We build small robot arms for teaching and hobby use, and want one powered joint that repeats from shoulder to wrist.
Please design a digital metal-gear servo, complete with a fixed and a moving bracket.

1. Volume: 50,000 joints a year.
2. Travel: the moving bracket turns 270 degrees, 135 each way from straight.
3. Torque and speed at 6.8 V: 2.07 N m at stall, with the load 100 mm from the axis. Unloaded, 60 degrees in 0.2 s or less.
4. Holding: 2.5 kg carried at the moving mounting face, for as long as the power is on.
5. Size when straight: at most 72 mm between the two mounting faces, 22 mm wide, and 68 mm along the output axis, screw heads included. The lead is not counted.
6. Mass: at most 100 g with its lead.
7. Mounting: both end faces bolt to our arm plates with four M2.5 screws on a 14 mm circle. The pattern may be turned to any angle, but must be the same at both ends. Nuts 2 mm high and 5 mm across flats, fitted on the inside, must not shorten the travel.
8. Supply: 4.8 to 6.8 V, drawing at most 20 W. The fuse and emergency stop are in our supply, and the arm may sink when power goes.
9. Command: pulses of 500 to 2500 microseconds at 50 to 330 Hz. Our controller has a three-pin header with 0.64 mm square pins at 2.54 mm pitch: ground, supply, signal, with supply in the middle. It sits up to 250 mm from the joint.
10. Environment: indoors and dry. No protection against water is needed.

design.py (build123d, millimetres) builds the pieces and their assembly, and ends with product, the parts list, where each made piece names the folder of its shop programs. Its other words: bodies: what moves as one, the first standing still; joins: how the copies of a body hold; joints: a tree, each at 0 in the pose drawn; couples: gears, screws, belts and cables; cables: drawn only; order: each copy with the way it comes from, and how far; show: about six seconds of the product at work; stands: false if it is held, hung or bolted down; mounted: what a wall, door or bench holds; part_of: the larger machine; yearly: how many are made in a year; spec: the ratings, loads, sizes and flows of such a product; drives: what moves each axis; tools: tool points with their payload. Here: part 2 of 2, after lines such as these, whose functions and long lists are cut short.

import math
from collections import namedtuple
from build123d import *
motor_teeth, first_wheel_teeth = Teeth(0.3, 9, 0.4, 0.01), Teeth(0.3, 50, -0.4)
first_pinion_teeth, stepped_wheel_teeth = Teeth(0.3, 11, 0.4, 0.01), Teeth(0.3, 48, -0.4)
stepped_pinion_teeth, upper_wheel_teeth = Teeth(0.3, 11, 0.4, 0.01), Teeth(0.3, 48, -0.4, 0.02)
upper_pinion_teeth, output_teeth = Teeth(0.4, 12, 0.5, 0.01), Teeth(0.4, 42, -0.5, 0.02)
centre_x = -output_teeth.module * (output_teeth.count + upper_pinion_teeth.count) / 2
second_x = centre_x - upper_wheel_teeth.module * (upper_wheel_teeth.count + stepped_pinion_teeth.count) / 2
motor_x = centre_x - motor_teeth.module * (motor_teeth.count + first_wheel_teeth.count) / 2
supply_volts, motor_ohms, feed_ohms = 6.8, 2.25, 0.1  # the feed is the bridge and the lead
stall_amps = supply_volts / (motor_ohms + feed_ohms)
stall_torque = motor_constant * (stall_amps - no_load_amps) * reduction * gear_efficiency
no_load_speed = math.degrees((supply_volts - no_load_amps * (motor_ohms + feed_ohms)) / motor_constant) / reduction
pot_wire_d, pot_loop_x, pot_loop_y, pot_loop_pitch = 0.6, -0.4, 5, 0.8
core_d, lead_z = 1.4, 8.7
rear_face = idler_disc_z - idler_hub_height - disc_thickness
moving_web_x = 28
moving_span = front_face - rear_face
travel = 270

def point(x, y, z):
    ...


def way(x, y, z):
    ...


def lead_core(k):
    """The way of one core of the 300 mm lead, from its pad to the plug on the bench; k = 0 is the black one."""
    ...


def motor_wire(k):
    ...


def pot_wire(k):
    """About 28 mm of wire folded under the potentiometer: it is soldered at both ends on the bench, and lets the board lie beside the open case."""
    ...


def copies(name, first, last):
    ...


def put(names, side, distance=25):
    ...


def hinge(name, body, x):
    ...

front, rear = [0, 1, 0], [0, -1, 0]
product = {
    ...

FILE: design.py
    # The output has no stop. The controller learns where the web meets the case, at 137.9 degrees each way, turns 135 each way from the middle, never comes within 1.4 of the case, and slows over the last 10.
    "joints": [
        {**hinge("output", "link", 0), "range": [-travel / 2, travel / 2]},
        hinge("upper gear", "upper gear", centre_x), hinge("stepped gear", "stepped gear", second_x), hinge("first gear", "first gear", centre_x), hinge("motor", "rotor", motor_x),
    ],
    "couples": [
        {"follows": "upper gear", "drive": "output", "ratio": -output_teeth.count / upper_pinion_teeth.count, "between": ["Upper pinion-1", "Output gear-1"]},
        {"follows": "stepped gear", "drive": "upper gear", "ratio": -upper_wheel_teeth.count / stepped_pinion_teeth.count, "between": ["Stepped pinion-1", "Upper wheel-1"]},
        {"follows": "first gear", "drive": "stepped gear", "ratio": -stepped_wheel_teeth.count / first_pinion_teeth.count, "between": ["First pinion-1", "Stepped wheel-1"]},
        {"follows": "motor", "drive": "first gear", "ratio": -first_wheel_teeth.count / motor_teeth.count, "between": ["Motor pinion-1", "First wheel-1"]},
    ],
    # 2.07 N m at stall and 355 degrees a second unloaded. The rated third of the stall torque is held on 0.65 A at most (1 W), and lifted on 1 A for the second that a stroke lasts.
    "drives": [{"joint": "output", "by": ["Motor-1", "Motor rotor-1"], "rated": round(stall_torque / 3, 2), "peak": round(stall_torque, 2), "speed": round(no_load_speed), "brake": False}],
    "tools": [{"on": "Moving bracket-1", "at": point(moving_web_x, 0, rear_face + moving_span / 2), "payload_kg": 2.5}],
    # Supply: 4.8 to 6.8 V, 3 A (2.9 A at stall), by the plug and the red and black cores (22 AWG) to J1. The servo has no fuse or stop button; these belong to the supply.
    # Logic: 3.3 V, 5 mA, from regulator U2, for controller U1 and the potentiometer.
    # Command: pulses of 500 to 2500 microseconds by the white core to J1 and U1.
    # Motor: H-bridge Q1 to Q4 (5 A), from pads M1 by two wires; between pulses its current runs on through Q3 and Q4. U1 allows a stall for 2 seconds, then limits the motor to 0.7 A; it switches off at 85 C on its own sensor.
    # Potentiometer: 3.3 V, wiper and ground, from pads RV1 by three wires; the wiper goes to U1's converter.
    "cables": [
        *[{"d": core_d, "finish": finish, "through": lead_core(k)} for k, finish in enumerate(("black plastic", "#d8281e plastic", "white plastic"))],
        *[{"d": 1, "finish": finish, "through": motor_wire(k)} for k, finish in enumerate(("#d8281e plastic", "black plastic"))],
        *[{"d": pot_wire_d, "finish": finish, "through": pot_wire(k)} for k, finish in enumerate(("black plastic", "yellow plastic", "#d8281e plastic"))],
    ],
    # Each pin, bore and set of teeth gets lithium PAO gear grease with PTFE (NLGI 1, 0.3 g in all) as it goes in, and the idler post a film of it.
    "order": [
        {"put": ["Middle case-1"]},
        put("Centre bush-1", front),  # the three bushes come moulded into their case parts
        {"group": "first gear", "steps": [{"put": ["First wheel-1"]}, put("First pinion-1", front)]},
        {"put": ["@first gear"], "path": [way(0, 5, 0), way(0, 0, 20)]},
        put("Centre pin-1", front),
        {"group": "motor", "steps": [{"put": ["Motor-1", "Motor rotor-1"]}, put("Motor pinion-1", front)]},
        put("@motor", rear),
        put(copies("Motor screw", 1, 2), front),
        put("Second pin-1", front),
        {"group": "stepped gear", "steps": [{"put": ["Stepped wheel-1"]}, put("Stepped pinion-1", front)]},
        put("@stepped gear", front),
        put(["Lower bearing inner-1", "Lower bearing outer-1"], front),  # pressed by its inner ring
        {"group": "output gear", "steps": [{"put": ["Output gear-1"]}, put("Coupler-1", rear)]},
        put("@output gear", front),
        {"group": "upper gear", "steps": [{"put": ["Upper wheel-1"]}, put("Upper pinion-1", rear)]},
        put("@upper gear", front),
        # The upper bearing is pressed into the cover by its outer ring.
        {"group": "front cover", "steps": [{"put": ["Front cover-1"]}, put(["Centre bush-2", "Second bush-1"], rear), put(["Bearing inner-1", "Bearing outer-1"], rear)]},
        put("@front cover", front),
        # The case now lies on its front. The potentiometer, already wired to the board, is turned until its tongue drops into the coupler, and pushed home by its back; its lug takes no part in that.
        put(["Potentiometer-1", "Wiper-1"], rear, 35),
        put("Potentiometer screw-1", rear),
        put("Control board-1", rear),
        put("Strain relief-1", rear),  # it sits on the lead, which is soldered to the board
        put("Rear cover-1", rear),
        put(copies("Case screw", 1, 4), front, 45),
        put("Fixed bracket-1", [-1, 0, 0], 30),
        put(copies("Bracket screw", 1, 4), rear),
        put(copies("Bracket screw", 5, 7), front),
        put("Drive disc-1", front),  # under power at 1500 microseconds, on the nearest tooth: the wiper then stands within 7 degrees of the middle of its track
        put("Idler disc-1", rear),
        put("Moving bracket-1", [1, 0, 0], 35),
        put(copies("Disc screw", 1, 4), rear),
        put(copies("Disc screw", 5, 8), front),
        put("Centre screw-1", front),
        put("Plug-1", rear),  # it comes crimped on the lead
        # Last, the end points are taught through the plug: the link creeps to the case each way, and the controller stores both readings.
    ],
    "show": [{"move": {"output": angle}, "seconds": seconds} for angle, seconds in ((-travel / 2, 1.2), (-45, 0.8), (-90, 0.6), (0, 0.8), (travel / 2, 1.4), (0, 1.2))],
    "stands": False,
    "mounted": ["Fixed bracket-1"],
    "part_of": "robot arm",
    "spec": {"grams": 90, "volts": supply_volts, "watts": round(supply_volts * stall_amps), "loads": [{"joint": "output", "newton_metres": round(stall_torque, 2)}], "mates": [["Moving bracket-1", "PCD 14"], ["Fixed bracket-1", "PCD 14"]]},
}
